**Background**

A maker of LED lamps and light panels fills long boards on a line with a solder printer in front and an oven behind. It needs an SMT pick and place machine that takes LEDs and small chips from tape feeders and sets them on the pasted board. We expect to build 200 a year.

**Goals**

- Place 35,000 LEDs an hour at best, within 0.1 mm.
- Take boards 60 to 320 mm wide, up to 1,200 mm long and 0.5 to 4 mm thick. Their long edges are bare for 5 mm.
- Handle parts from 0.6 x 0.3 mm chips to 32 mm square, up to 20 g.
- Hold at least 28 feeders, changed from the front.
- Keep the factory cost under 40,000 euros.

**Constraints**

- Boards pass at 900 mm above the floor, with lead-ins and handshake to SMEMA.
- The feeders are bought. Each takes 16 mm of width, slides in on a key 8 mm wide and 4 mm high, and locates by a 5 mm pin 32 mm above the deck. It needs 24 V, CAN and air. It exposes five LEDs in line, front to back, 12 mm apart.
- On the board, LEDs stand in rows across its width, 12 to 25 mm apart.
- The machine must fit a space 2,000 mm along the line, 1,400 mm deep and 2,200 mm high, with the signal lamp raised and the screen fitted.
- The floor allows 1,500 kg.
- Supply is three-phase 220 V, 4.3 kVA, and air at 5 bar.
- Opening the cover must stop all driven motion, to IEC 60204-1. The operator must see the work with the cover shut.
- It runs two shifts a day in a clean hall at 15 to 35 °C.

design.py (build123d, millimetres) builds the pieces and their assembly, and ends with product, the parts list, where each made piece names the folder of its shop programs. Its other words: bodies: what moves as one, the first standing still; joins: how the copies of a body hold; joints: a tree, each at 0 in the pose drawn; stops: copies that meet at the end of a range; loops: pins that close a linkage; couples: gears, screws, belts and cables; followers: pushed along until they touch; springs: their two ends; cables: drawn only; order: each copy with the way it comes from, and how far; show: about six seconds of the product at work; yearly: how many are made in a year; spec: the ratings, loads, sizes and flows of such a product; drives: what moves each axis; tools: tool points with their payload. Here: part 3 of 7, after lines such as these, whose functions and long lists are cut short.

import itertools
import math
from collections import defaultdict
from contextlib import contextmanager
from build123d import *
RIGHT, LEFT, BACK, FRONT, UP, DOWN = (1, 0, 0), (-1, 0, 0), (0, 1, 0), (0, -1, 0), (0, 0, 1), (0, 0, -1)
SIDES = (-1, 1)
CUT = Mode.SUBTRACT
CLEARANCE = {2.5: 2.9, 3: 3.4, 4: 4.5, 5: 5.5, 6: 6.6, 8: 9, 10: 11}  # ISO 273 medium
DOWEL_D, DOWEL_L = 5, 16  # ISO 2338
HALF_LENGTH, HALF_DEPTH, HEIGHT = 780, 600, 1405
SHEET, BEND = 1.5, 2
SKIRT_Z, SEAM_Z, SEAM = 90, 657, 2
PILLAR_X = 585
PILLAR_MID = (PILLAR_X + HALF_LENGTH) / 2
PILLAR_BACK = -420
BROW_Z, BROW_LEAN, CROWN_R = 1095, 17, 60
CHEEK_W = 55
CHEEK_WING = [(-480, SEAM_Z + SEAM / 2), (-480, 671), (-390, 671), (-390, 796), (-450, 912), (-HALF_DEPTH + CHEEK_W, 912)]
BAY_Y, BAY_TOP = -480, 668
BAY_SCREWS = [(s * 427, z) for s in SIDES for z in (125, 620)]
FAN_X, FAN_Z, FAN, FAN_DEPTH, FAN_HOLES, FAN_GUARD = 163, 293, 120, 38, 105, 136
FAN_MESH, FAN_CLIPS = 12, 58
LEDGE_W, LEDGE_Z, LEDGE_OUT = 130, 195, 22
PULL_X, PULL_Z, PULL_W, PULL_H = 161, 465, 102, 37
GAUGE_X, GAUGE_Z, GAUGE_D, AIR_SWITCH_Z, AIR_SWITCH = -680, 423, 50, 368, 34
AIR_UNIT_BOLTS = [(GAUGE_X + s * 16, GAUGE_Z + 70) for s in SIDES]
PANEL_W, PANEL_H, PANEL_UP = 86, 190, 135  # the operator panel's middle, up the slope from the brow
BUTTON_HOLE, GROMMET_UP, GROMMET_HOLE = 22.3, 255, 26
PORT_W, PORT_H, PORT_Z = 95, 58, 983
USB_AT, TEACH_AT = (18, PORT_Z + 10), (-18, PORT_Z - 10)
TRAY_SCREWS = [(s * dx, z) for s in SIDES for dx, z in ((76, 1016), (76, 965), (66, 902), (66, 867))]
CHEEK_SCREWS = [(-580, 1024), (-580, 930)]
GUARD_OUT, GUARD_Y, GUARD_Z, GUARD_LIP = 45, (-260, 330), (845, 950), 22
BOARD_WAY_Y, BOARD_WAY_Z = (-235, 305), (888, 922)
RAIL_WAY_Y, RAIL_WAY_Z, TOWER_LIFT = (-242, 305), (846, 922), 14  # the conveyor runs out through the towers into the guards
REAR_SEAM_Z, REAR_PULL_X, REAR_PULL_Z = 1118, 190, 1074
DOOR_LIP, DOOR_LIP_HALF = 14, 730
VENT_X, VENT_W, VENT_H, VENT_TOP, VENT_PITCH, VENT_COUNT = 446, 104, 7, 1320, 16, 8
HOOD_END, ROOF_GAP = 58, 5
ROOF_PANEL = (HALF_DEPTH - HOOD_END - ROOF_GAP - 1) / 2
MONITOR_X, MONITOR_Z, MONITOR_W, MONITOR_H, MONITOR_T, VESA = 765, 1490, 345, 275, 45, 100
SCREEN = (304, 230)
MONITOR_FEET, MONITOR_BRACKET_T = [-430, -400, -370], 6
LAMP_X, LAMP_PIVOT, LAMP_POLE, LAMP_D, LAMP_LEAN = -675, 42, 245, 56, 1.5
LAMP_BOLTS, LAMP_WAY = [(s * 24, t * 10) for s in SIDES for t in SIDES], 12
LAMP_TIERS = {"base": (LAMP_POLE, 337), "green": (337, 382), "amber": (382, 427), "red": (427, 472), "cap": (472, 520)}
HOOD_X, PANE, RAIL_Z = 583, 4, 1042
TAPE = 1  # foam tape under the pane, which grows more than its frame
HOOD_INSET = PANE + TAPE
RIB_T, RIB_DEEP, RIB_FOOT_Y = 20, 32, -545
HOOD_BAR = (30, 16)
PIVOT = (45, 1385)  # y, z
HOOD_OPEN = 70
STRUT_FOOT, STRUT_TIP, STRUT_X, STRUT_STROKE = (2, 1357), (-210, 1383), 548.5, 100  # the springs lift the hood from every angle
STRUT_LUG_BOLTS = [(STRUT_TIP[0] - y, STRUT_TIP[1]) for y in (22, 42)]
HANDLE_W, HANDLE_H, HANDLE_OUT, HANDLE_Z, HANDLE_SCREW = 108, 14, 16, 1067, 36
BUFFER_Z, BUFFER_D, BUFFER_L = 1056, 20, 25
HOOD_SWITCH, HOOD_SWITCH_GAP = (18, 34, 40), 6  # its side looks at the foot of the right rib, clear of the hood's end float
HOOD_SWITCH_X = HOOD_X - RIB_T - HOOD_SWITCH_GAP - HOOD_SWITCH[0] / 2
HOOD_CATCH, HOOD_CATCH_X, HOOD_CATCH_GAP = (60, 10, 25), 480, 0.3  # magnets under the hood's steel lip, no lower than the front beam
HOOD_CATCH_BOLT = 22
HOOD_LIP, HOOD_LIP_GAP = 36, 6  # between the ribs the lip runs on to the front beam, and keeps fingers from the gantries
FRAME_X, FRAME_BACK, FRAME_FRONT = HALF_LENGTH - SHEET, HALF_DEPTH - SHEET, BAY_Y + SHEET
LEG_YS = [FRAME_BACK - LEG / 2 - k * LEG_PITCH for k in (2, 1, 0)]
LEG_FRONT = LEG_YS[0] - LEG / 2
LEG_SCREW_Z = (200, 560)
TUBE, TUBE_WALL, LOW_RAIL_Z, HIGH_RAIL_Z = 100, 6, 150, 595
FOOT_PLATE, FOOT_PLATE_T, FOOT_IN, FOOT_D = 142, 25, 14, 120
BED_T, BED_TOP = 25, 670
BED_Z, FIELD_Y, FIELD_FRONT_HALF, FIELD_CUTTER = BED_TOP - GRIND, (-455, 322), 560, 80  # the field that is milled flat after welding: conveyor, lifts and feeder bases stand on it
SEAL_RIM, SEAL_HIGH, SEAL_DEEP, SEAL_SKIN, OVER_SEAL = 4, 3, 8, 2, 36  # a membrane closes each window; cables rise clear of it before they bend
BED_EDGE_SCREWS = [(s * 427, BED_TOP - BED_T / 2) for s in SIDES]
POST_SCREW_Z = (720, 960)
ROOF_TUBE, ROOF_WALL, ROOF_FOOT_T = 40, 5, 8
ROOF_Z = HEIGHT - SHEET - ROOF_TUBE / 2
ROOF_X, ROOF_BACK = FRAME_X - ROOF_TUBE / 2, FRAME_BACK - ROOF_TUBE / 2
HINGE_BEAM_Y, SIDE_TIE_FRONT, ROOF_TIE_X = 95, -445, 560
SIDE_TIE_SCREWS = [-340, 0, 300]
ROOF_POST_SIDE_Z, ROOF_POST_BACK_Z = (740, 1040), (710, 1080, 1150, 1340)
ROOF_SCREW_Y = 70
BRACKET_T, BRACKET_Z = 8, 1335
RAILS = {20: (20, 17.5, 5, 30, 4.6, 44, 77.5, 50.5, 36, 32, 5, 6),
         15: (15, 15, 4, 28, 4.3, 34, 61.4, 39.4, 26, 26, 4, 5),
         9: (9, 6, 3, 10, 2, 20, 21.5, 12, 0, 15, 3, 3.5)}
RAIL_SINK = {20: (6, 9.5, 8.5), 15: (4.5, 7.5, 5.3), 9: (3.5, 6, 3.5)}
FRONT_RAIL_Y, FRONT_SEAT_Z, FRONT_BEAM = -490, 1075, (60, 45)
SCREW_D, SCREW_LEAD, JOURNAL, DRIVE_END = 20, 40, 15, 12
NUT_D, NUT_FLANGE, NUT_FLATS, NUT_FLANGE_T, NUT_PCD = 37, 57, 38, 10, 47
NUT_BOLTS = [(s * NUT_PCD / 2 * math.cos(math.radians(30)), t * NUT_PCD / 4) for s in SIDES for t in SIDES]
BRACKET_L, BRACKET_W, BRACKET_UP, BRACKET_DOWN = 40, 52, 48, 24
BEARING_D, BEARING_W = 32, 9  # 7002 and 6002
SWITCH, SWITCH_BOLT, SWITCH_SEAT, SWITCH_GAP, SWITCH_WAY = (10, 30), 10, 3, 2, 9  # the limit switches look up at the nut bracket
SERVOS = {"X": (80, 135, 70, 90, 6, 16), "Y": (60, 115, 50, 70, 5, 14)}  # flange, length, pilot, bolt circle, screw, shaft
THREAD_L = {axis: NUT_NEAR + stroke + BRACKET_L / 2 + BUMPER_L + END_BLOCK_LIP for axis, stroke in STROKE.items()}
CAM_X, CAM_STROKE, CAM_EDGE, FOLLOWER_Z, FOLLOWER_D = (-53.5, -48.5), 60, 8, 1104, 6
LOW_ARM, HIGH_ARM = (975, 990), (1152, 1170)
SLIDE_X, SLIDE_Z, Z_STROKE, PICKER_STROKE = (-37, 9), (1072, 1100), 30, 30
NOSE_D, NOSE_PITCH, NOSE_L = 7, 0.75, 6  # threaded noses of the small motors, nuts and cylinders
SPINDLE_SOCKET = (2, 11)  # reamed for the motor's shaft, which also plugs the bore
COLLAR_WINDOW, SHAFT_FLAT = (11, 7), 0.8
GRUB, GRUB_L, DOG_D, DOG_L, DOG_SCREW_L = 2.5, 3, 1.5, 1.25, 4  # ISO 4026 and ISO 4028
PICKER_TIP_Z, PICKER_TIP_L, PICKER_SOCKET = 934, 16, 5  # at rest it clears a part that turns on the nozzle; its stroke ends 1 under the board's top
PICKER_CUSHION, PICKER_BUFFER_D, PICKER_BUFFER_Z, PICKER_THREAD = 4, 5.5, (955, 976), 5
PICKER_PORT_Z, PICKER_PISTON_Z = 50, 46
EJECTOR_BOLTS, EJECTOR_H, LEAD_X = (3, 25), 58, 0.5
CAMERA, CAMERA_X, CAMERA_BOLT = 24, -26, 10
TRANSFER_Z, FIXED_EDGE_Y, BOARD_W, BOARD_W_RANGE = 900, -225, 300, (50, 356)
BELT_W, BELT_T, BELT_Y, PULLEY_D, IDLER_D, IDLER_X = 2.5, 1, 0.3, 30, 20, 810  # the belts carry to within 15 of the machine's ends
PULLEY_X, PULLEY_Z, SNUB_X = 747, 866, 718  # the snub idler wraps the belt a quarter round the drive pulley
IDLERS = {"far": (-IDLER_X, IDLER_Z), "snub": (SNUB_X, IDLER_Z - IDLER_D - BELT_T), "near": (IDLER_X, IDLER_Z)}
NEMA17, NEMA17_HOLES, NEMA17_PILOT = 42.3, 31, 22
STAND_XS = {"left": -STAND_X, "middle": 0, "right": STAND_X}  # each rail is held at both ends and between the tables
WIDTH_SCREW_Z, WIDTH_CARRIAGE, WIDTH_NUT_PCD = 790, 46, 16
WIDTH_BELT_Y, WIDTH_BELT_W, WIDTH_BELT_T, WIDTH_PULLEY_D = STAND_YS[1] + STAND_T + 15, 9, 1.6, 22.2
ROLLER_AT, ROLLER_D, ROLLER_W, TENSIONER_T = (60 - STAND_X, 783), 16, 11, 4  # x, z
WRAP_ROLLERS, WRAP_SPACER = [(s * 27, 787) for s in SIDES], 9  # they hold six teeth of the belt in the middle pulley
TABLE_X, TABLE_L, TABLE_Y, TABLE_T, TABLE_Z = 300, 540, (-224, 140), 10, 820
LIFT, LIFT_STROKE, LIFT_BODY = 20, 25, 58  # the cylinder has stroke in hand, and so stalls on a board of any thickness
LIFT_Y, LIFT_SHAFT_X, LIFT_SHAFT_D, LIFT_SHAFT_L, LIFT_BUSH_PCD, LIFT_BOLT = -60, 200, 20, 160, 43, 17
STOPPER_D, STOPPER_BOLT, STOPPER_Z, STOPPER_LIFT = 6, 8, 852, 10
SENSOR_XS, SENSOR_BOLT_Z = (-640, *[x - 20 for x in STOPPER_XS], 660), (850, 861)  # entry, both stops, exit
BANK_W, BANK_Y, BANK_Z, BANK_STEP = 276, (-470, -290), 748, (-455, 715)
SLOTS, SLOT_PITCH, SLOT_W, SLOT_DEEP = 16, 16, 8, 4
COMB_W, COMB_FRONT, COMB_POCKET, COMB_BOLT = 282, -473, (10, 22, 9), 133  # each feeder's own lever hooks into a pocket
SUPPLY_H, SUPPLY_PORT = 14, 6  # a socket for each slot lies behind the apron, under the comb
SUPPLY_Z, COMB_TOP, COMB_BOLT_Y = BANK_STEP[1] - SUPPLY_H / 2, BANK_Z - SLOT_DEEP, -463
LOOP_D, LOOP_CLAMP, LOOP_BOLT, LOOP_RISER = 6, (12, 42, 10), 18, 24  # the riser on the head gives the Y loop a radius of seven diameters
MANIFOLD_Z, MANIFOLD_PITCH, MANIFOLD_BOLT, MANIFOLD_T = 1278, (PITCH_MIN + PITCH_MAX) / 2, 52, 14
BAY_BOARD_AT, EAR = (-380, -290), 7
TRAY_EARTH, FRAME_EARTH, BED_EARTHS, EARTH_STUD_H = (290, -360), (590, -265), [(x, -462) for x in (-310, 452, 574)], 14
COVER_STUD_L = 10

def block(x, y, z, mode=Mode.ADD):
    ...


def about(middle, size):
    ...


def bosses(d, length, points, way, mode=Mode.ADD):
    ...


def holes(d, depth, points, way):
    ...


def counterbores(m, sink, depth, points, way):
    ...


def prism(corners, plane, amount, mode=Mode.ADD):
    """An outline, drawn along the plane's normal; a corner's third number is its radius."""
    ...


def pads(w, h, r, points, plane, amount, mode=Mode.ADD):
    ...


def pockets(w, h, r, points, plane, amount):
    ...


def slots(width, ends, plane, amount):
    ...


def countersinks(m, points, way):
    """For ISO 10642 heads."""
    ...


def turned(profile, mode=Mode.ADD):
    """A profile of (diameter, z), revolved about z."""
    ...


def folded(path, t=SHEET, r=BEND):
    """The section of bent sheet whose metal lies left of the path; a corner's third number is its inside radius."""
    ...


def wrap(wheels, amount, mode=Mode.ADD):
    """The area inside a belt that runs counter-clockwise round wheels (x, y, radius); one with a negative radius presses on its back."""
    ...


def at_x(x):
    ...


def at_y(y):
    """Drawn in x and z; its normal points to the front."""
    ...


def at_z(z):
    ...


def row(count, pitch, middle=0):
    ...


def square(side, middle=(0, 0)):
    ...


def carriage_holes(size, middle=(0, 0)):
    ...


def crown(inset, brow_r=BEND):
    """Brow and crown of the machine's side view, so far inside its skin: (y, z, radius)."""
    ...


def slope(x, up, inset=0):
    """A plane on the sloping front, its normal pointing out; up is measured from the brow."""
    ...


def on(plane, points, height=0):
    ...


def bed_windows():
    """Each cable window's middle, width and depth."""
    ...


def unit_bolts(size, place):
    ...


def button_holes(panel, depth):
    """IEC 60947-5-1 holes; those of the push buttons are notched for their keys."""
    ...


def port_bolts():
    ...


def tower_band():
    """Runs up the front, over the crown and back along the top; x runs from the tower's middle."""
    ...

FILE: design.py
def make_right_tower_band():
    panel = slope(0, PANEL_UP)
    with BuildPart() as band:
        tower_band()
        button_holes(panel, -1)
        holes(GROMMET_HOLE, SHEET, on(slope(0, GROMMET_UP), [(0, 0)]), -panel.z_dir)
        pockets(PORT_W - 26, PORT_H - 14, 3, [(0, PORT_Z)], at_y(-HALF_DEPTH), -SHEET)
        holes(CLEARANCE[3], SHEET, [(x, -HALF_DEPTH, z) for x, z in port_bolts()], BACK)
        holes(CLEARANCE[5], SHEET, [(x, -HALF_DEPTH, z) for x, z in TRAY_SCREWS], BACK)
        holes(CLEARANCE[5] + 0.5, SHEET, [(ROOF_X - PILLAR_MID, y, HEIGHT) for y in MONITOR_FEET], DOWN)
    return band.part


def tower_screws():
    return {6: [(FRONT_RAIL_Y, z) for z in POST_SCREW_Z], 5: [*[(ROOF_BACK, z) for z in ROOF_POST_SIDE_Z], *[(y, ROOF_Z) for y in SIDE_TIE_SCREWS]]}


def guard_bolts():
    return [(y, z) for y in row(3, 250, sum(GUARD_Y) / 2) for z in (GUARD_Z[0] - GUARD_LIP / 2 - 2, GUARD_Z[1] + GUARD_LIP / 2 + 2)]


def make_tower_side():
    low = SEAM_Z + SEAM / 2
    with BuildPart() as side:
        prism([(-HALF_DEPTH + SHEET, low), *crown(SHEET), (HALF_DEPTH, HEIGHT - SHEET), (HALF_DEPTH, low)], at_x(-SHEET / 2), SHEET)
        pockets(RAIL_WAY_Y[1] - RAIL_WAY_Y[0], RAIL_WAY_Z[1] - RAIL_WAY_Z[0], 5, [(sum(RAIL_WAY_Y) / 2, sum(RAIL_WAY_Z) / 2)], at_x(-SHEET / 2), SHEET)
        for m, points in tower_screws().items():
            holes(CLEARANCE[m] + 0.5, SHEET, [(-SHEET / 2, *p) for p in points], RIGHT)
        holes(CLEARANCE[4], SHEET, [(-SHEET / 2, *p) for p in guard_bolts()], RIGHT)
    return side.part


def make_tower_cheek():
    """The tower's inner face, cut back where the gantry passes."""
    brow, top = crown(CHEEK_W, 10)
    with BuildPart() as cheek:
        prism([(-HALF_DEPTH + SHEET, SEAM_Z + SEAM / 2), *CHEEK_WING, brow, top, (HOOD_END, HEIGHT - CHEEK_W), (HOOD_END, HEIGHT - SHEET), *crown(SHEET)[::-1]], at_x(-SHEET / 2), SHEET)
        holes(CLEARANCE[5], SHEET, [(-SHEET / 2, *p) for p in CHEEK_SCREWS], RIGHT)
    return cheek.part


def make_side_guard():
    """Its outer wall is folded in at both ends, and closes them."""
    (front, back), (low, top), relief = GUARD_Y, GUARD_Z, SHEET + BEND + 1
    with BuildPart() as guard:
        prism(folded([(SHEET, low - GUARD_LIP), (SHEET, low), (GUARD_OUT, low), (GUARD_OUT, top), (SHEET, top), (SHEET, top + GUARD_LIP)]), at_y(back - relief), back - front - 2 * relief)
        prism(folded([(0.5, front), (GUARD_OUT, front), (GUARD_OUT, back), (0.5, back)]), at_z(low + relief), top - low - 2 * relief)
        pockets(BOARD_WAY_Y[1] - BOARD_WAY_Y[0], BOARD_WAY_Z[1] - BOARD_WAY_Z[0], 5, [(sum(BOARD_WAY_Y) / 2, sum(BOARD_WAY_Z) / 2)], at_x(GUARD_OUT), -SHEET)
        holes(CLEARANCE[4] + 0.5, SHEET, [(0, *p) for p in guard_bolts()], RIGHT)
    return guard.part


def side_panel_screws():
    return [(y, z) for y in LEG_YS[1:] for z in LEG_SCREW_Z] + [((LEG_YS[0] + LEG_YS[1]) / 2, z) for z in (LOW_RAIL_Z, HIGH_RAIL_Z)]


def make_side_panel():
    with BuildPart() as panel:
        block(about(0, SHEET), (PILLAR_BACK + SEAM, HALF_DEPTH), (SKIRT_Z, SEAM_Z - SEAM / 2))
        holes(CLEARANCE[6] + 0.4, SHEET, [(-SHEET / 2, *p) for p in side_panel_screws()], RIGHT)
    return panel.part


def make_bay_panel():
    face = at_y(BAY_Y)
    with BuildPart() as panel:
        block(about(0, 2 * PILLAR_X - 2), (BAY_Y, FRAME_FRONT), (SKIRT_Z, BAY_TOP))
        holes(8.5, SHEET, [(x, BAY_Y, z) for x, z in BAY_SCREWS], BACK)
        holes(FAN - 4, SHEET, [(s * FAN_X, BAY_Y, FAN_Z) for s in SIDES], BACK)
        holes(CLEARANCE[4], SHEET, [(x, BAY_Y, z) for s in SIDES for x, z in square(FAN_HOLES, (s * FAN_X, FAN_Z))], BACK)
        pockets(PULL_W - 6, PULL_H - 6, 2, [(s * PULL_X, PULL_Z) for s in SIDES], face, -SHEET)
    return panel.part


def make_fan_ledge():
    with BuildPart() as ledge:
        prism(folded([(-LEDGE_OUT, 0), (0, 0), (0, 16)]), at_x(-LEDGE_W / 2), LEDGE_W)
    return ledge.part


def rear_screws():
    posts = [(s * ROOF_X, z) for s in SIDES for z in ROOF_POST_BACK_Z]
    return {"lower": [*[p for p in BAY_SCREWS if p[1] < LOW_RAIL_Z], *BED_EDGE_SCREWS], "door": [p for p in posts if p[1] < REAR_SEAM_Z],
            "upper": [*[p for p in posts if p[1] > REAR_SEAM_Z], *[(x, ROOF_Z) for x in row(3, 400)]]}


def rear_sheet(z, screws, m):
    block(about(0, 2 * FRAME_X - 1), (FRAME_BACK, HALF_DEPTH), z)
    holes(CLEARANCE[m] + 0.5, SHEET, [(x, FRAME_BACK, sz) for x, sz in rear_screws()[screws]], BACK)


def make_rear_panel():
    with BuildPart() as panel:
        rear_sheet((SKIRT_Z, BED_TOP), "lower", 6)
        slots(VENT_H, [((x - VENT_W / 2, z), (x + VENT_W / 2, z)) for x in row(4, 200) for z in row(VENT_COUNT, VENT_PITCH, 420)], at_y(FRAME_BACK), -SHEET)
    return panel.part


def make_rear_door():
    low, top = BED_TOP + SEAM, REAR_SEAM_Z - SEAM / 2
    with BuildPart() as door:
        prism(folded([(HALF_DEPTH, top - DOOR_LIP), (HALF_DEPTH, top), (HALF_DEPTH - DOOR_LIP, top)]), at_x(-DOOR_LIP_HALF), 2 * DOOR_LIP_HALF)
        rear_sheet((low, top - SHEET - BEND), "door", 5)
        pockets(PULL_W - 6, PULL_H - 6, 2, [(s * REAR_PULL_X, REAR_PULL_Z) for s in SIDES], at_y(FRAME_BACK), -SHEET)
    return door.part


def make_vent_panel():
    half = (VENT_W - VENT_H) / 2
    with BuildPart() as panel:
        rear_sheet((REAR_SEAM_Z + SEAM / 2, HEIGHT - SHEET), "upper", 5)
        slots(VENT_H, [((s * VENT_X - half, VENT_TOP - k * VENT_PITCH), (s * VENT_X + half, VENT_TOP - k * VENT_PITCH)) for s in SIDES for k in range(VENT_COUNT)], at_y(FRAME_BACK), -SHEET)
    return panel.part


def make_roof_panel():
    with BuildPart() as panel:
        block(about(0, 2 * HOOD_X), about(0, ROOF_PANEL), (-SHEET, 0))
        holes(CLEARANCE[5] + 0.5, SHEET, [(s * ROOF_TIE_X, t * ROOF_SCREW_Y, 0) for s in SIDES for t in SIDES], DOWN)
    return panel.part


def make_operator_panel():
    with BuildPart() as panel:
        pads(PANEL_W, PANEL_H, 8, [(0, 0)], Plane.XY, SHEET)
        button_holes(Plane.XY, 1)
    return panel.part


def make_port_plate():
    with BuildPart() as plate:
        pads(PORT_W, PORT_H, 3, [(0, PORT_Z)], Plane.XZ, SHEET)
        holes(CLEARANCE[3], SHEET, [(x, 0, z) for x, z in port_bolts()], FRONT)
        holes(12.5, SHEET, [(TEACH_AT[0], 0, TEACH_AT[1])], FRONT)
        pockets(16, 8, 1, [USB_AT], Plane.XZ, SHEET)
    return plate.part


def make_monitor_bracket():
    face, t = -HALF_DEPTH + MONITOR_T, MONITOR_BRACKET_T
    with BuildPart() as bracket:
        prism(folded([(face, MONITOR_Z - VESA / 2 - 12), (face, HEIGHT), (MONITOR_FEET[-1] + 14, HEIGHT)], t, 8), at_x(ROOF_X - 50), 70)
        pads(VESA + 24, VESA + 24, 6, [(MONITOR_X, MONITOR_Z)], at_y(face), -t)
        holes(CLEARANCE[4], t, [(x, face, z) for x, z in square(VESA, (MONITOR_X, MONITOR_Z))], BACK)
        holes(CLEARANCE[5], t, [(ROOF_X, y, HEIGHT) for y in MONITOR_FEET], UP)
    return bracket.part


# ======== Hood

def make_hood_pane():
    start = slope(0, 1).origin
    with BuildPart() as pane:
        prism(folded([(HOOD_END, HEIGHT), (*crown(0)[1][:2], CROWN_R - PANE), (start.Y, start.Z)], PANE), at_x(-HOOD_X), 2 * HOOD_X)
    return pane.part


def hood_bars():
    """Planes at the middles of the two cross bars' bonded faces."""
    return slope(0, 3 + HOOD_BAR[0] / 2, HOOD_INSET), Plane((0, PIVOT[0] - 17 - HOOD_BAR[0] / 2, HEIGHT - HOOD_INSET))


def hood_bar_bolts():
    return [p[1:] for plane in hood_bars() for p in on(plane, [(0, -8), (0, 8)], -HOOD_BAR[1] / 2)]

def make_hood_rib():
    low, top, round_end = RAIL_Z + SHEET, HEIGHT - HOOD_INSET, HEIGHT - HOOD_INSET - PIVOT[1]
    with BuildPart() as rib:
        prism([(-HALF_DEPTH + HOOD_INSET, low), *crown(HOOD_INSET, 0), (PIVOT[0] + round_end, top, round_end - 0.5), (PIVOT[0] + round_end, top - RIB_DEEP, round_end - 0.5),
               crown(HOOD_INSET + RIB_DEEP)[1], on(slope(0, 0, HOOD_INSET + RIB_DEEP), [(0, 0)])[0][1:], (RIB_FOOT_Y, BUFFER_Z + 12), (RIB_FOOT_Y, low)], at_x(-RIB_T / 2), RIB_T)
        holes(8, RIB_T, [(RIB_T / 2, *PIVOT)], LEFT)
        holes(CLEARANCE[6], RIB_T, [(RIB_T / 2, *STRUT_TIP)], LEFT)
        holes(5, RIB_T, [(RIB_T / 2, *p) for p in STRUT_LUG_BOLTS], LEFT)
        holes(CLEARANCE[4], RIB_T, [(RIB_T / 2, *p) for p in hood_bar_bolts()], LEFT)
        for s in SIDES:
            countersinks(4, [(s * RIB_T / 2, *p) for p in hood_bar_bolts()], (-s, 0, 0))
        holes(4, 12, [(0, -HALF_DEPTH + y, low) for y in (14, 28)], UP)
    return rib.part


def make_strut_lug():
    """Brings the gas spring's eye clear of the rib on a short pin."""
    (y, z), end = STRUT_TIP, STRUT_LUG_BOLTS[-1][0]
    with BuildPart() as lug:
        pads(y - end + 24, 24, 5, [((y + end) / 2, z)], at_x(-BRACKET_T / 2), BRACKET_T)
        holes(6, BRACKET_T, [(BRACKET_T / 2, y, z)], LEFT)
        holes(CLEARANCE[5], BRACKET_T, [(BRACKET_T / 2, *p) for p in STRUT_LUG_BOLTS], LEFT)
    return lug.part


def make_hood_bar():
    half = HOOD_X - RIB_T
    with BuildPart() as bar:
        block((-half, half), about(0, HOOD_BAR[0]), (-HOOD_BAR[1], 0))
        for s in SIDES:
            holes(4, 14, [(s * half, t * 8, -HOOD_BAR[1] / 2) for t in SIDES], (-s, 0, 0))
    return bar.part


def make_hood_rail():
    with BuildPart() as rail:
        prism(folded([(-HALF_DEPTH, BROW_Z - 0.5), (-HALF_DEPTH, RAIL_Z), (HOOD_LIP - HALF_DEPTH, RAIL_Z)]), at_x(-HOOD_X), 2 * HOOD_X)
        left, right, back = RIB_T + 3 - HOOD_X, HOOD_SWITCH_X - HOOD_SWITCH[0] / 2 - 3, FRONT_RAIL_Y - FRONT_BEAM[0] / 2 - HOOD_LIP_GAP
        prism([(left, HOOD_LIP - HALF_DEPTH), (right, HOOD_LIP - HALF_DEPTH), (right, back, 4), (left, back, 4)], at_z(RAIL_Z), SHEET)
        holes(CLEARANCE[4] + 0.5, SHEET, [(s * (HOOD_X - RIB_T / 2), -HALF_DEPTH + y, RAIL_Z) for s in SIDES for y in (14, 28)], UP)
        holes(CLEARANCE[4], SHEET, [(s * HANDLE_SCREW, -HALF_DEPTH, HANDLE_Z) for s in SIDES], BACK)
    return rail.part


def make_hood_handle():
    half = HANDLE_W / 2
    with BuildPart() as handle:
        prism([(-half, 0), (half, 0), (half - 6, -HANDLE_OUT, 10), (6 - half, -HANDLE_OUT, 10)], at_z(-HANDLE_H / 2), HANDLE_H)
        pockets(52, 8, 3.5, [(0, -7)], at_z(-HANDLE_H / 2), 7)
        holes(4, 11, [(s * HANDLE_SCREW, 0, 0) for s in SIDES], FRONT)
    return handle.part


# ======== Bought parts, to their catalogue sizes

ORIGIN = [(0, 0, 0)]
CAP_HEAD = {2.5: 4.5, 3: 5.5, 4: 7, 5: 8.5, 6: 10, 8: 13, 10: 16}
BUTTON_HEAD = {3: 5.7, 4: 7.6, 5: 9.5, 6: 10.5, 8: 14}
NUT_SIZE = {3: (5.5, 2.4), 4: (7, 3.2), 5: (8, 4.7), 6: (10, 5.2), 24: (36, 21.5)}
HUB_SCREWS = [(11.5, 0, z) for z in (6.5, 33.5)]  # across the slits of a coupling's hubs
SHOULDER = {6: (5, 9.5, 10, 4.5), 8: (6, 11, 13, 5.5), 10: (8, 13, 16, 7)}  # thread, its length, head, its height


def hexagon(flats, z, amount, mode=Mode.ADD):
    with BuildSketch(at_z(z)) as outline:
        RegularPolygon(flats / 2, 6, major_radius=False)
    extrude(outline.sketch, amount, mode=mode)


def make_cap_screw(m, length):
    with BuildPart() as screw:
        turned([(0, -length), (m, -length), (m, 0), (CAP_HEAD[m], 0), (CAP_HEAD[m], m), (0, m)])
        hexagon(0.8 * m, m, -0.55 * m, CUT)
    return screw.part


def make_button_screw(m, length):
    head = BUTTON_HEAD[m]
    with BuildPart() as screw:
        turned([(0, -length), (m, -length), (m, 0), (head, 0), (head, 0.12 * m), (0.75 * head, 0.4 * m), (0.42 * head, 0.55 * m), (0, 0.55 * m)])
        hexagon(0.6 * m, 0.55 * m, -0.35 * m, CUT)
    return screw.part


def make_countersunk_screw(m, length):
    with BuildPart() as screw:
        turned([(0, -length), (m, -length), (m, -0.62 * m), (2.24 * m, 0), (0, 0)])
        hexagon(0.6 * m, 0, -0.45 * m, CUT)
    return screw.part


def make_set_screw(m, length):
    with BuildPart() as screw:
        bosses(m, length, ORIGIN, DOWN)
        hexagon(m / 2, 0, -m / 2, CUT)
    return screw.part


def make_dog_screw():
    with BuildPart() as screw:
        turned([(0, -DOG_SCREW_L), (DOG_D, -DOG_SCREW_L), (DOG_D, DOG_L - DOG_SCREW_L), (GRUB, DOG_L - DOG_SCREW_L), (GRUB, 0), (0, 0)])
        hexagon(GRUB / 2, 0, -GRUB / 2, CUT)
    return screw.part


def make_nut(m):
    with BuildPart() as nut:
        hexagon(NUT_SIZE[m][0], 0, NUT_SIZE[m][1])
        holes(m, NUT_SIZE[m][1], ORIGIN, UP)
    return nut.part


def make_shoulder_screw(d, length):
    m, reach, head, high = SHOULDER[d]
    with BuildPart() as screw:
        turned([(0, -reach), (m, -reach), (m, 0), (d, 0), (d, length), (head, length), (head, length + high), (0, length + high)])
        hexagon(d / 2, length + high, -high / 2, CUT)
    return screw.part


def make_dowel():
    with BuildPart() as dowel:
        turned([(0, 0), (DOWEL_D - 0.6, 0), (DOWEL_D, 0.8), (DOWEL_D, DOWEL_L - 0.8), (DOWEL_D - 0.6, DOWEL_L), (0, DOWEL_L)])
    return dowel.part


def make_ring(bore, outside, length):
    with BuildPart() as ring:
        bosses(outside, length, ORIGIN, UP)
        holes(bore, length, ORIGIN, UP)
    return ring.part


def make_disc(d, length):
    with BuildPart() as disc:
        bosses(d, length, ORIGIN, UP)
    return disc.part


def make_inner_ring(bore, outside, width):
    return make_ring(bore, bore + 0.32 * (outside - bore), width)


def make_outer_ring(bore, outside, width):
    return make_ring(bore + 0.32 * (outside - bore) + 0.1, outside, width)


def make_standoff(m, length, stud):
    with BuildPart() as standoff:
        hexagon(NUT_SIZE[m][0], 0, length)
        bosses(m, stud, ORIGIN, DOWN)
        holes(m, min(length - 1, 14), [(0, 0, length)], DOWN)
    return standoff.part


def make_buffer(d, length, m, stud):
    with BuildPart() as buffer:
        bosses(d, length, ORIGIN, UP)
        bosses(m, stud, ORIGIN, DOWN)
    return buffer.part


def make_earth_stud():
    with BuildPart() as stud:
        hexagon(10, 0, 5)
        turned([(0, -8), (5, -8), (5, 5), (10, 5), (10, EARTH_STUD_H), (0, EARTH_STUD_H)])
    return stud.part


def make_cover_stud():
    with BuildPart() as stud:
        turned([(0, 0), (14, 0), (14, 2), (9, 2), (9, 8), (4, 8), (4, COVER_STUD_L), (0, COVER_STUD_L)])
    return stud.part


def make_foot():
    with BuildPart() as foot:
        turned([(0, 0), (FOOT_D, 0), (FOOT_D, 12), (FOOT_D - 10, 18), (44, 28), (24, 28), (24, 130), (0, 130)])
        hexagon(32, 28, 14)
    return foot.part


def rail_section(size, play):
    w, h = RAILS[size][0] / 2 + play, RAILS[size][1]
    side = [(w, -play), (w, 0.45 * h), (0.78 * w, 0.6 * h), (w, 0.78 * h), (w, h + play)]
    return side + [(-y, z) for y, z in side[::-1]]


def make_rail(size, length, count, pitch):
    through, head, sink = RAIL_SINK[size]
    points = [(x, 0, RAILS[size][1]) for x in row(count, pitch)]
    with BuildPart() as rail:
        prism(rail_section(size, 0), at_x(-length / 2), length)
        holes(head, sink, points, DOWN)
        holes(through, RAILS[size][1], points, DOWN)
    return rail.part


def make_carriage(size):
    _, _, _, high, gap, width, length, steel, _, _, m, deep = RAILS[size]
    with BuildPart() as carriage:
        block(about(0, steel), about(0, width), (gap, high))
        block(about(0, length), about(0, width - 1), (gap, high - 1))
        prism(rail_section(size, 0.04), at_x(-length / 2), length, CUT)
        holes(m, deep, [(*p, high) for p in carriage_holes(size)], DOWN)
    return carriage.part


def make_ball_screw(axis):
    """Along z from its shoulder; the thread lies below."""
    far = -THREAD_L[axis]
    with BuildPart() as screw:
        turned([(0, far - 13), (JOURNAL, far - 13), (JOURNAL, far - 10.1), (14.3, far - 10.1), (14.3, far - BEARING_W), (JOURNAL, far - BEARING_W), (JOURNAL, far), (SCREW_D, far),
                (SCREW_D, 0), (JOURNAL, 0), (JOURNAL, 30), (DRIVE_END, 30), (DRIVE_END, 50), (0, 50)])
    return screw.part


def make_ball_nut():
    with BuildPart() as nut:
        bosses(NUT_FLANGE, NUT_FLANGE_T, ORIGIN, UP)
        block(about(0, NUT_FLANGE), about(0, NUT_FLATS), (0, NUT_FLANGE_T), Mode.INTERSECT)
        bosses(NUT_D - 0.04, BRACKET_L, ORIGIN, DOWN)
        holes(CLEARANCE[5], NUT_FLANGE_T, [(*p, 0) for p in NUT_BOLTS], UP)
        holes(SCREW_D + 0.08, BRACKET_L + NUT_FLANGE_T, [(0, 0, -BRACKET_L)], UP)
    return nut.part


def make_lock_nut():
    with BuildPart() as nut:
        turned([(JOURNAL, 0), (20, 0), (20, 2), (25, 2), (25, 10), (JOURNAL, 10)])
    return nut.part


def make_coupling(axis):
    shaft = SERVOS[axis][5]
    with BuildPart() as coupling:
        turned([(DRIVE_END, 0), (33, 0), (33, 13), (29, 13), (29, 27), (33, 27), (33, 40), (shaft, 40), (shaft, 20), (DRIVE_END, 20)])
        for low, high in ((0, 14), (26, 40)):
            block((0, 17), about(0, 1.2), (low, high), CUT)
        holes(6, 13, [(x, 4, z) for x, _, z in HUB_SCREWS], BACK)
        holes(CLEARANCE[3], 4, HUB_SCREWS, BACK)
        holes(3, 13, HUB_SCREWS, FRONT)
    return coupling.part


def servo_plugs(axis):
    """Where the power and the encoder cable leave, toward +z; they lie to one side, clear of the other gantry's saddle."""
    flange, length = SERVOS[axis][:2]
    return [(-12, flange / 2 + 5, length - 36), (4, flange / 2 + 5, length - 4)]


def make_servo_case(axis):
    """Its flange lies at z = 0 and its plugs on +y."""
    flange, length, pilot, circle, screw, shaft = SERVOS[axis]
    half, cut = flange / 2, 0.3 * flange
    octagon = [(half, cut - half), (half, half - cut), (half - cut, half), (cut - half, half), (-half, half - cut), (-half, cut - half), (cut - half, -half), (half - cut, -half)]
    with BuildPart() as case:
        pads(flange, flange, 4, [(0, 0)], Plane.XY, 8)
        prism(octagon, Plane.XY, length - 24)
        bosses(flange - 10, length, ORIGIN, UP)
        bosses(pilot - 0.04, 3, ORIGIN, DOWN)
        for x, _, z in servo_plugs(axis):
            block(about(x, 14), (0, half + 10), (z - 16, z))
        holes(CLEARANCE[screw], 8, [(*p, 0) for p in square(circle / math.sqrt(2))], UP)
        holes(shaft + 0.06, length - 20, [(0, 0, -3)], UP)
    return case.part


def make_servo_shaft(axis):
    with BuildPart() as shaft:
        bosses(SERVOS[axis][5], SERVOS[axis][1] + 5, [(0, 0, -30)], UP)
    return shaft.part


def make_square_motor(side, length, pitch, m, shaft):
    """Its face lies at z = 0 and its body above."""
    with BuildPart() as case:
        pads(side, side, side / 9, [(0, 0)], Plane.XY, length)
        bosses(NEMA17_PILOT - 0.06, 2, ORIGIN, DOWN)
        holes(m, 5, [(*p, 0) for p in square(pitch)], UP)
        holes(shaft + 0.06, length - 4, [(0, 0, -2)], UP)
    return case.part


def make_shaft(d, low, top):
    with BuildPart() as shaft:
        bosses(d, top - low, [(0, 0, low)], UP)
    return shaft.part


def make_belt_motor_shaft():
    with BuildPart() as shaft:
        bosses(4.98, 56, [(0, 0, -24)], UP)
        block((2, 3), (-3, 3), (-24, -9), CUT)
    return shaft.part


def make_r_motor_shaft():
    with BuildPart() as shaft:
        bosses(SPINDLE_SOCKET[0] - 0.02, 54, [(0, 0, -16)], UP)
        block((-1, 1), (SHAFT_FLAT, 1), (-12, -7), CUT)
    return shaft.part


def make_nosed(d, length, bore, deep, neck=0, nose=NOSE_D):
    """A small round motor, nut or cylinder on a threaded nose."""
    with BuildPart() as case:
        bosses(d, length - neck, [(0, 0, neck)], UP)
        bosses(min(d, 11), length, ORIGIN, UP)
        bosses(nose, NOSE_L, ORIGIN, DOWN)
        holes(bore, deep, [(0, 0, -NOSE_L)], UP)
    return case.part


def make_follower():
    with BuildPart() as follower:
        turned([(0, -5), (3, -5), (3, 0), (5, 0), (5, 2), (FOLLOWER_D, 2), (FOLLOWER_D, 6), (0, 6)])
    return follower.part


def make_air_nipple():
    with BuildPart() as nipple:
        turned([(0, -3), (3, -3), (3, 0), (5, 0), (5, 5.5), (0, 5.5)])
        bosses(2, 7, [(0, 0, 3.5)], BACK)
        holes(1.6, 7.5, [(0, 0, -3)], UP)
        holes(1.2, 7, [(0, 0, 3.5)], BACK)
    return nipple.part


def make_ejector():
    a, b = EJECTOR_BOLTS
    with BuildPart() as ejector:
        block((a - 3, b + 3), about(0, 10), (0, 4))
        block((a + 3.5, b - 3.5), about(0, 10), (0, EJECTOR_H))
        bosses(8, 3, [((a + b) / 2, 0, EJECTOR_H)], UP)
        holes(CLEARANCE[2.5], 4, [(x, 0, 0) for x in EJECTOR_BOLTS], UP)
    return ejector.part


def make_picker_cylinder():
    """Air drives it by the side port; the top port leads the vacuum to its rod."""
    with BuildPart() as cylinder:
        turned([(0, -NOSE_L), (NOSE_D, -NOSE_L), (NOSE_D, 0), (8, 0), (8, 56), (3, 56), (3, 62), (0, 62)])
        bosses(3, 8, [(0, 0, PICKER_PORT_Z + 2)], RIGHT)
        holes(3.06, 30, [(0, 0, -NOSE_L)], UP)
        holes(6.06, PICKER_STROKE + 4, [(0, 0, PICKER_PISTON_Z - PICKER_STROKE)], UP)
    return cylinder.part


def make_picker_rod():
    low, piston = PICKER_BUFFER_Z[1] - PICKER_THREAD - LOW_ARM[1], PICKER_PISTON_Z
    with BuildPart() as rod:
        turned([(1.4, low), (3, low), (3, piston), (6, piston), (6, piston + 4), (1.4, piston + 4)])
    return rod.part


def make_picker_buffer():
    """Its spring lies inside, above the plunger."""
    low, top = PICKER_BUFFER_Z
    floor, roof, thread = low + 5, low + 8 + PICKER_CUSHION, top - PICKER_THREAD
    with BuildPart() as buffer:
        turned([(3.06, low), (PICKER_BUFFER_D, low), (PICKER_BUFFER_D, top), (3, top), (3, thread), (1.4, thread), (1.4, roof), (4.06, roof), (4.06, floor), (3.06, floor)])
    return buffer.part


def make_picker_plunger():
    low, floor = PICKER_TIP_Z + PICKER_TIP_L - PICKER_SOCKET, PICKER_BUFFER_Z[0] + 5
    with BuildPart() as plunger:
        turned([(1.4, low), (3, low), (3, floor), (4, floor), (4, floor + 3), (1.4, floor + 3)])
    return plunger.part


def make_camera():
    with BuildPart() as camera:
        block(about(0, CAMERA), about(0, CAMERA), about(0, 36))
        turned([(0, 18), (16, 18), (16, 24), (19, 24), (19, 38), (23, 38), (23, 44), (14, 44), (14, 42), (0, 42)])
        for s in SIDES:
            holes(3, 6, [(s * CAMERA / 2, 0, t * CAMERA_BOLT) for t in SIDES], (-s, 0, 0))
    return camera.part


def make_cased(w, d, h, m=5, fins=0):
    """A cased unit with an ear at each end and a terminal strip along its front."""
    with BuildPart() as unit:
        block(about(0, w), about(0, d), (0, h))
        block(about(0, min(w, 40)), about(0, d + 4 * EAR), (0, 3))
        block(about(0, w - 8), (-d / 2, 14 - d / 2), (h - 10, h), CUT)
        for y in row(fins, 12, 12):
            block(about(0, w - 12), about(y, 4), (h - 3, h), CUT)
        holes(CLEARANCE[m], 3, [(*p, 0) for p in unit_bolts((w, d), (0, 0))], UP)
    return unit.part


def make_belt(wheels, t, width):
    """Endless, counter-clockwise round wheels (x, y, radius); one with a negative radius presses on its back. Its width runs along z."""
    with BuildPart() as belt:
        wrap([(x, y, r + t * (r > 0)) for x, y, r in wheels], width)
        wrap([(x, y, r - t * (r < 0)) for x, y, r in wheels], width, CUT)
    return belt.part


def make_width_belt():
    left, middle, right = [(x, WIDTH_SCREW_Z, WIDTH_PULLEY_D / 2) for x in STAND_XS.values()]
    tensioner, before, after = [(*p, -ROLLER_D / 2) for p in (ROLLER_AT, *WRAP_ROLLERS)]
    return make_belt([left, tensioner, before, middle, after, right], WIDTH_BELT_T, WIDTH_BELT_W)


def make_conveyor_belt():
    r = IDLER_D / 2
    return make_belt([(*IDLERS["far"], r), (*IDLERS["snub"], -r), (PULLEY_X, PULLEY_Z, PULLEY_D / 2), (*IDLERS["near"], r)], BELT_T, BELT_W)


def make_track_roller():
    """Its ring turns on needles; drawn as one with its stud"""
    with BuildPart() as roller:
        turned([(0, -16), (6, -16), (6, 0), (11, 0), (11, 0.5), (ROLLER_D, 0.5), (ROLLER_D, ROLLER_W + 0.5), (0, ROLLER_W + 0.5)])
    return roller.part


def make_width_nut():
    with BuildPart() as nut:
        turned([(8.08, -11.5), (10.2, -11.5), (10.2, 0), (22, 0), (22, 3.5), (8.08, 3.5)])
        holes(3.5, 3.5, [(s * WIDTH_NUT_PCD / 2, 0, 0) for s in SIDES], UP)
    return nut.part


def make_lift_cylinder():
    with BuildPart() as cylinder:
        pads(45, 45, 5, [(0, 0)], Plane.XY, LIFT_BODY)
        holes(32.06, LIFT_STROKE + 10, [(0, 0, 10)], UP)
        holes(16.06, 20, [(0, 0, LIFT_BODY)], DOWN)
        holes(CLEARANCE[5], LIFT_BODY, [(s * LIFT_BOLT, s * LIFT_BOLT, 0) for s in SIDES], UP)
    return cylinder.part


def make_lift_rod():
    top = TABLE_Z - TABLE_T - BED_Z
    with BuildPart() as rod:
        turned([(0, 10), (32, 10), (32, 20), (16, 20), (16, top), (8, top), (8, top - 20), (0, top - 20)])
    return rod.part


def make_lift_bush():
    with BuildPart() as bush:
        turned([(LIFT_SHAFT_D + 0.04, 0), (54, 0), (54, 8), (32, 8), (32, 80), (LIFT_SHAFT_D + 0.04, 80)])
        holes(CLEARANCE[5], 8, [(*p, 0) for p in square(LIFT_BUSH_PCD / math.sqrt(2))], UP)
    return bush.part


def make_stopper_cylinder():
    """Its two screws lie at z = 0."""
    with BuildPart() as cylinder:
        block(about(0, 25), about(0, 20), (-8, 30))
        holes(12.06, STOPPER_LIFT + 5, [(0, 0, 6)], UP)
        holes(STOPPER_D + 0.06, 12, [(0, 0, 30)], DOWN)
        holes(CLEARANCE[3], 20, [(s * STOPPER_BOLT, -10, 0) for s in SIDES], BACK)
    return cylinder.part


def make_stopper_rod():
    top = TRANSFER_Z - 5 - STOPPER_Z
    with BuildPart() as rod:
        turned([(0, 6), (12, 6), (12, 11), (STOPPER_D, 11), (STOPPER_D, top), (0, top)])
    return rod.part


def make_sensor():
    with BuildPart() as sensor:
        block(about(0, 10), (0, 12), (SENSOR_BOLT_Z[0] - 4, SENSOR_BOLT_Z[1] + 5))
        holes(CLEARANCE[3], 12, [(0, 0, z) for z in SENSOR_BOLT_Z], BACK)
    return sensor.part


def make_switch(high):
    with BuildPart() as switch:
        pads(*SWITCH, 1, [(0, 0)], Plane.XY, high)
        counterbores(3, high - SWITCH_SEAT, high, [(0, s * SWITCH_BOLT, high) for s in SIDES], DOWN)
    return switch.part


def make_supply_rail():
    with BuildPart() as rail:
        block(about(0, BANK_W), (BANK_Y[0], BANK_STEP[0]), about(SUPPLY_Z, SUPPLY_H))
        holes(SUPPLY_PORT, 9, [(x, BANK_Y[0], SUPPLY_Z) for x in row(SLOTS, SLOT_PITCH)], BACK)
        holes(CLEARANCE[4], SUPPLY_H, [(s * COMB_BOLT, COMB_BOLT_Y, BANK_STEP[1]) for s in SIDES], DOWN)
    return rail.part


def make_cable_seal(window):
    """Its plug is pushed into a window of the bed, and each cable pierces its membrane."""
    x, y, w, h = bed_windows()[window]
    with BuildPart() as seal:
        pads(w + 2 * SEAL_RIM, h + 2 * SEAL_RIM, 10 + SEAL_RIM, [(0, 0)], Plane.XY, SEAL_HIGH)
        pads(w, h, 10, [(0, 0)], Plane.XY, -SEAL_DEEP)
        pockets(w - 4, h - 4, 8, [(0, 0)], at_z(SEAL_HIGH - SEAL_SKIN), -SEAL_HIGH - SEAL_DEEP)
        for d, px, py in THROUGH_BED:
            if abs(px - x) < w / 2 and abs(py - y) < h / 2:
                holes(d + 0.1, SEAL_SKIN, [(px - x, py - y, SEAL_HIGH)], DOWN)
    return seal.part


def make_slab(w, d, h):
    with BuildPart() as slab:
        block(about(0, w), about(0, d), (0, h))
    return slab.part


def make_loop_clamp():
    """The cables run along x."""
    long, wide, high = LOOP_CLAMP
    with BuildPart() as clamp:
        block(about(0, long), about(0, wide), (0, high))
        block(about(0, long), about(0, 5 * LOOP_D + 0.2), (0, LOOP_D - 0.4), CUT)
        holes(CLEARANCE[3], high, [(0, s * LOOP_BOLT, 0) for s in SIDES], UP)
    return clamp.part


def make_clamp_riser():
    with BuildPart() as riser:
        block(about(0, LOOP_CLAMP[0]), about(0, LOOP_CLAMP[1]), (0, LOOP_RISER))
        holes(CLEARANCE[3], LOOP_RISER, [(0, s * LOOP_BOLT, 0) for s in SIDES], UP)
    return riser.part


def make_manifold():
    """Its back lies at x = 0, its inlet on top and its five outlets below."""
    with BuildPart() as manifold:
        block((0, MANIFOLD_T), about(0, 2 * MANIFOLD_BOLT + 10), about(0, 12))
        bosses(11, 4, [(MANIFOLD_T / 2, 0, 6)], UP)
        bosses(9, 3, [(MANIFOLD_T / 2, y, -6) for y in row(5, MANIFOLD_PITCH)], DOWN)
        holes(CLEARANCE[3], MANIFOLD_T, [(0, s * MANIFOLD_BOLT, 0) for s in SIDES], RIGHT)
    return manifold.part


def make_feeder_valve():
    """Its screws go along x into the upright at x = 0."""
    with BuildPart() as valve:
        block((-16, 0), about(0, 18), about(0, 36))
        bosses(10, 44, [(-10, 0, 18)], UP)
        bosses(14, 22, [(-10, 0, -18)], DOWN)
        holes(CLEARANCE[4], 16, [(0, 0, s * 12) for s in SIDES], LEFT)
    return valve.part


def make_pull():
    """A recessed pull; its rim lies on the sheet at z = 0."""
    with BuildPart() as pull:
        pads(PULL_W, PULL_H, 2, [(0, 0)], Plane.XY, 2)
        pads(PULL_W - 6, PULL_H - 6, 2, [(0, 0)], Plane.XY, -16)
        pockets(PULL_W - 12, PULL_H - 12, 2, [(0, 0)], at_z(2), -16)
    return pull.part


def make_fan():
    with BuildPart() as fan:
        pads(FAN, FAN, 6, [(0, 0)], Plane.XY, -FAN_DEPTH)
        holes(FAN - 4, FAN_DEPTH, ORIGIN, DOWN)
        bosses(46, FAN_DEPTH, ORIGIN, DOWN)
        with Locations((0, 0, -FAN_DEPTH / 2)):
            with PolarLocations(38, 7):
                Box(38, 26, 1.5, rotation=(40, 0, 0))
        for a, b in (((-59, 59), (-2, 2)), ((-2, 2), (-59, 59))):
            block(a, b, (-FAN_DEPTH, 3 - FAN_DEPTH))
        holes(4, 14, [(*p, 0) for p in square(FAN_HOLES)], DOWN)
    return fan.part


def make_fan_guard():
    """A square mesh, held in its frame by two clips a side; the mesh is drawn coarse"""
    with BuildPart() as guard:
        pads(FAN_GUARD, FAN_GUARD, 5, [(0, 0)], Plane.XY, 10)
        pockets(FAN + 2, FAN + 2, 2, [(0, 0)], at_z(10), -1.5)
        with BuildSketch(at_z(10)):
            with Locations(*[(x, y) for x in row(9, FAN_MESH) for y in row(9, FAN_MESH) if math.hypot(x, y) < FAN / 2 - 6]):
                Rectangle(FAN_MESH - 2, FAN_MESH - 2)
        extrude(amount=-10, mode=CUT)
        with BuildSketch(at_z(8.5)):
            with PolarLocations(FAN / 2, 4), Locations(*[(0, y) for y in row(2, FAN_CLIPS)]):
                Rectangle(6, 14)
        extrude(amount=2.5)
        counterbores(4, 4, 10, [(*p, 10) for p in square(FAN_HOLES)], DOWN)
        holes(FAN - 2, 4, ORIGIN, UP)
    return guard.part


def make_bezel(d, high, well=0):
    """The front of a 22 mm panel device, with its threaded barrel."""
    with BuildPart() as bezel:
        turned([(0, -13), (22, -13), (22, 0), (d, 0), (d, high - 1), (d - 2, high), (0, high)])
        if well:
            holes(well + 0.1, high - 2, [(0, 0, high)], DOWN)
    return bezel.part


def make_contact_block(side, deep):
    with BuildPart() as contacts:
        bosses(29, 12, ORIGIN, DOWN)
        block(about(0, side), about(0, side), (-deep, -12))
        holes(22, 12, ORIGIN, DOWN)
    return contacts.part


def make_isolator_knob():
    with BuildPart() as knob:
        bosses(62, 9, ORIGIN, UP)
        pads(16, 60, 7, [(0, 0)], Plane.XY, 25)
    return knob.part


def make_key():
    with BuildPart() as key:
        bosses(16, 9, ORIGIN, UP)
        block(about(0, 2.5), about(0, 18), (9, 25))
    return key.part


def make_gland():
    with BuildPart() as gland:
        turned([(0, -10), (20, -10), (20, 0), (24, 0), (24, 18), (18, 24), (0, 24)])
        hexagon(24, 0, 5)
        holes(12.2, 34, [(0, 0, -10)], UP)
    return gland.part


def make_panel_nut(m, flats, high):
    with BuildPart() as nut:
        hexagon(flats, 0, high)
        holes(m, high, ORIGIN, UP)
    return nut.part


def make_grommet():
    with BuildPart() as grommet:
        turned([(16, -4), (32, -4), (32, -SHEET), (GROMMET_HOLE, -SHEET), (GROMMET_HOLE, 0), (36, 0), (34, 4), (16, 4)])
    return grommet.part


def make_cable_bush():
    with BuildPart() as bush:
        turned([(10, -1.5), (16, -1.5), (16, 0), (LAMP_WAY, 0), (LAMP_WAY, ROOF_TUBE - 1), (9, ROOF_TUBE - 1), (9, 0)])
    return bush.part


def make_usb_socket():
    with BuildPart() as socket:
        pads(20, 12, 1, [(0, 0)], Plane.XY, 1.5)
        pads(16, 8, 1, [(0, 0)], Plane.XY, -18)
        block(about(0, 12.5), about(0, 5), (-9, 1.5), CUT)
    return socket.part


def make_teach_socket():
    with BuildPart() as socket:
        turned([(0, -16), (12, -16), (12, 0), (16, 0), (16, 4), (9, 4), (9, -5), (0, -5)])
    return socket.part


def make_air_unit():
    """Shut-off valve, filter, regulator and pressure switch; its back lies on the leg at y = 0, its gauge at z = 0."""
    out = -HALF_DEPTH - LEG_FRONT - 3
    with BuildPart() as unit:
        block(about(0, 50), (-3, 0), (0, 80))
        block(about(0, 50), (-58, 0), (-75, 22))
        bosses(34, 36, [(0, -32, 22)], UP)
        bosses(40, 70, [(0, -32, -75)], DOWN)
        bosses(26, 18, [(-25, -32, 4)], LEFT)  # the shut-off valve's knob
        block(about(0, AIR_SWITCH), (out, -58), about(AIR_SWITCH_Z - GAUGE_Z, AIR_SWITCH))
        block(about(0, 24), (out, out + 1), about(AIR_SWITCH_Z - GAUGE_Z + 4, 14), CUT)
        bosses(14, 4, [(0, -58, 0)], FRONT)
        bosses(GAUGE_D, -62 - out, [(0, -62, 0)], FRONT)
        holes(GAUGE_D - 8, 4, [(0, out, 0)], BACK)
        holes(GAUGE_D - 6, 1.5, [(0, out + 2.5, 0)], BACK)  # the dial lies behind the bezel
        bosses(5, 2, [(0, out + 4, 0)], FRONT)
        holes(CLEARANCE[6], 3, [(x - GAUGE_X, 0, z - GAUGE_Z) for x, z in AIR_UNIT_BOLTS], FRONT)
    return unit.part


def make_gauge_dial():
    with BuildPart() as dial:
        bosses(GAUGE_D - 6, 1.5, ORIGIN, UP)
        holes(5, 1.5, ORIGIN, UP)
        with Locations((0, 0, 1.5)):
            with PolarLocations(18, 11, -45, 297):
                Box(4, 0.8, 0.6, mode=CUT)
            with PolarLocations(9.5, 1, 60):
                Box(12, 1.4, 1.2, mode=CUT)
    return dial.part


def make_monitor():
    """Its face lies at z = 0."""
    with BuildPart() as monitor:
        pads(MONITOR_W, MONITOR_H, 4, [(0, 0)], Plane.XY, -22)
        pads(MONITOR_W - 60, MONITOR_H - 60, 12, [(0, 0)], Plane.XY, -MONITOR_T)
        block(about(0, SCREEN[0] + 3), about(0, SCREEN[1] + 3), (-4, 0), CUT)
        holes(4, 10, [(*p, -MONITOR_T) for p in square(VESA)], UP)
    return monitor.part


def make_lamp_foot():
    with BuildPart() as foot:
        pads(62, 38, 4, [(0, 0)], Plane.XY, 3)
        turned([(0, 0), (28, 0), (22, 26), (0, 26)])
        for s in SIDES:
            block((-12, 8), (s * 9.1, s * 13), (20, LAMP_PIVOT + 8))
        block((-12, -9), about(0, 26), (20, LAMP_PIVOT + 12))
        holes(6.04, 26, [(0, -13, LAMP_PIVOT)], BACK)
        holes(8, 26, ORIGIN, UP)
        holes(CLEARANCE[4], 3, [(*p, 0) for p in LAMP_BOLTS], UP)
    return foot.part


def make_lamp_pole():
    with BuildPart() as pole:
        bosses(18, LAMP_POLE - 6, [(0, 0, 6)], UP)
        bosses(17, 18, [(0, -9, 0)], BACK)
        bosses(6, 26, [(0, -13, 0)], BACK)
    return pole.part


def make_lamp_tier(tier):
    low, top = LAMP_TIERS[tier]
    with BuildPart() as lamp:
        turned([(0, low), (24, low), (LAMP_D, low + 16), (LAMP_D, top), (0, top)] if tier == "base" else [(0, low), (LAMP_D - 2, low), (LAMP_D, low + 1), (LAMP_D, top - 1), (LAMP_D - 2, top), (0, top)])
    return lamp.part


def strut_length(angle):
    y, z, a = STRUT_TIP[0] - PIVOT[0], STRUT_TIP[1] - PIVOT[1], math.radians(angle)
    return math.dist(STRUT_FOOT, (PIVOT[0] + y * math.cos(a) + z * math.sin(a), PIVOT[1] - y * math.sin(a) + z * math.cos(a)))


def strut_eye(z, way):
    bosses(16, 10, [(-5, 0, z)], RIGHT)
    block((-5, 5), (-6, 6), (z, z + way * 20))
    holes(8.1, 10, [(-5, 0, z)], RIGHT)


def make_strut_tube():
    """Along z from its eye."""
    with BuildPart() as tube:
        bosses(22, STRUT_STROKE + 42, [(0, 0, 20)], UP)
        strut_eye(0, 1)
        holes(18.06, STRUT_STROKE + 10, [(0, 0, 30)], UP)
        holes(10.06, 30, [(0, 0, STRUT_STROKE + 62)], DOWN)
    return tube.part


def make_strut_rod():
    eye, piston = strut_length(0), 30 + STRUT_STROKE - strut_length(HOOD_OPEN) + strut_length(0)
    with BuildPart() as rod:
        turned([(0, piston), (18, piston), (18, piston + 10), (10, piston + 10), (10, eye - 18), (0, eye - 18)])
        strut_eye(eye, -1)
    return rod.part


def make_hood_switch():
    with BuildPart() as switch:
        block(about(0, HOOD_SWITCH[0]), about(0, HOOD_SWITCH[1]), (0, HOOD_SWITCH[2]))
        counterbores(4, HOOD_SWITCH[2] - 10, HOOD_SWITCH[2], [(0, s * 8, HOOD_SWITCH[2]) for s in SIDES], DOWN)
    return switch.part


def make_hood_catch():
    with BuildPart() as catch:
        block(about(0, HOOD_CATCH[0]), about(0, HOOD_CATCH[1]), (0, HOOD_CATCH[2]))
        counterbores(4, HOOD_CATCH[2] - 10, HOOD_CATCH[2], [(s * HOOD_CATCH_BOLT, 0, HOOD_CATCH[2]) for s in SIDES], DOWN)
    return catch.part


def make_rib_tape():
    start = slope(0, 3, PANE).origin
    with BuildPart() as tape:
        prism(folded([(PIVOT[0], HEIGHT - PANE), (*crown(PANE)[1][:2], CROWN_R - HOOD_INSET), (start.Y, start.Z)], TAPE), at_x(-RIB_T / 2), RIB_T)
    return tape.part


# ======== Catalogue units

EMERGENCY_STOP_D = 22  # threaded body in the hole
EMERGENCY_STOP_COLLAR = 29.5  # collar diameter
EMERGENCY_STOP_COLLAR_H = 11  # collar height
EMERGENCY_STOP_HEAD = 40  # mushroom head diameter
EMERGENCY_STOP_HEAD_H = 19  # head height
EMERGENCY_STOP_RISE = 39  # head's top above the panel, without a key
EMERGENCY_STOP_TRAVEL = 5  # travel to the latch
EMERGENCY_STOP_KEY_D = 0  # lock barrel in the head, 0 for twist release
EMERGENCY_STOP_PANEL = 2  # panel thickness that it is drawn for
EMERGENCY_STOP_MAX_PANEL = 5  # thickest panel
EMERGENCY_STOP_NUT = 29  # fixing ring diameter
EMERGENCY_STOP_NUT_H = 6  # fixing ring height
EMERGENCY_STOP_DEEP = 47  # depth behind the panel's front, without solder tabs
EMERGENCY_STOP_BLOCK_W = 10  # width of one contact block
EMERGENCY_STOP_BLOCK_L = 38  # length of the contact blocks
EMERGENCY_STOP_BLOCKS = 2  # contact blocks side by side
EMERGENCY_STOP_SCREW = 5.5  # head of a terminal screw, turned from behind (0: solder tabs)
EMERGENCY_STOP_TERM_W = 0  # solder tab's width (0: screw terminals)
EMERGENCY_STOP_TERM_T = 0  # solder tab's thickness
EMERGENCY_STOP_TERM_L = 0  # solder tab's length


def make_emergency_stop_body():
    with BuildPart() as body:
        Cylinder(EMERGENCY_STOP_COLLAR / 2, EMERGENCY_STOP_COLLAR_H, align=(Align.CENTER, Align.CENTER, Align.MIN))
        fillet(body.edges().group_by(Axis.Z)[-1], 1.2)
        Cylinder(EMERGENCY_STOP_D / 2, EMERGENCY_STOP_MAX_PANEL + EMERGENCY_STOP_NUT_H + 2, rotation=(180, 0, 0), align=(Align.CENTER, Align.CENTER, Align.MIN))
        with Locations((0, 0, EMERGENCY_STOP_COLLAR_H)):
            Cylinder(0.41 * EMERGENCY_STOP_D + 0.15, 2 * EMERGENCY_STOP_TRAVEL + 2, mode=Mode.SUBTRACT)  # the head's stem slides here
    return body.part

def make_emergency_stop_head():
    with BuildPart() as head:
        with Locations((0, 0, EMERGENCY_STOP_RISE - EMERGENCY_STOP_HEAD_H / 2)):
            Cylinder(EMERGENCY_STOP_HEAD / 2, EMERGENCY_STOP_HEAD_H)
        fillet(head.edges().group_by(Axis.Z)[-1], 0.5 * EMERGENCY_STOP_HEAD_H)
        fillet(head.edges().group_by(Axis.Z)[0], 1.5)
        with Locations((0, 0, EMERGENCY_STOP_COLLAR_H - 0.8)):
            Cylinder(0.41 * EMERGENCY_STOP_D, EMERGENCY_STOP_RISE - EMERGENCY_STOP_COLLAR_H - 2, align=(Align.CENTER, Align.CENTER, Align.MIN))
        if EMERGENCY_STOP_KEY_D:
            with Locations((0, 0, EMERGENCY_STOP_RISE - 1)):
                Cylinder(EMERGENCY_STOP_KEY_D / 2, 5, align=(Align.CENTER, Align.CENTER, Align.MIN))
            with Locations((0, 0, EMERGENCY_STOP_RISE + 4)):
                Box(2, 0.55 * EMERGENCY_STOP_KEY_D, 6, mode=Mode.SUBTRACT)  # keyway
        else:
            with BuildSketch(Plane.XY.offset(EMERGENCY_STOP_RISE)):  # arrows that show the way to turn
                for a in (0, 120, 240):
                    SlotArc(CenterArc((0, 0), 0.19 * EMERGENCY_STOP_HEAD, a, 60), 0.035 * EMERGENCY_STOP_HEAD)
                    with Locations(Location((0.19 * EMERGENCY_STOP_HEAD * math.cos(math.radians(a)), 0.19 * EMERGENCY_STOP_HEAD * math.sin(math.radians(a)), 0), (0, 0, a + 30))):
                        RegularPolygon(0.07 * EMERGENCY_STOP_HEAD, 3)
            extrude(amount=-0.7, mode=Mode.SUBTRACT)
    return head.part


def make_emergency_stop_nut():
    with BuildPart() as nut:
        with Locations((0, 0, -EMERGENCY_STOP_PANEL - EMERGENCY_STOP_NUT_H / 2)):
            Cylinder(EMERGENCY_STOP_NUT / 2, EMERGENCY_STOP_NUT_H)
            with PolarLocations(EMERGENCY_STOP_NUT / 2, 12):
                Cylinder(0.05 * EMERGENCY_STOP_NUT, EMERGENCY_STOP_NUT_H, mode=Mode.SUBTRACT)
            Cylinder(EMERGENCY_STOP_D / 2, EMERGENCY_STOP_NUT_H, mode=Mode.SUBTRACT)
    return nut.part
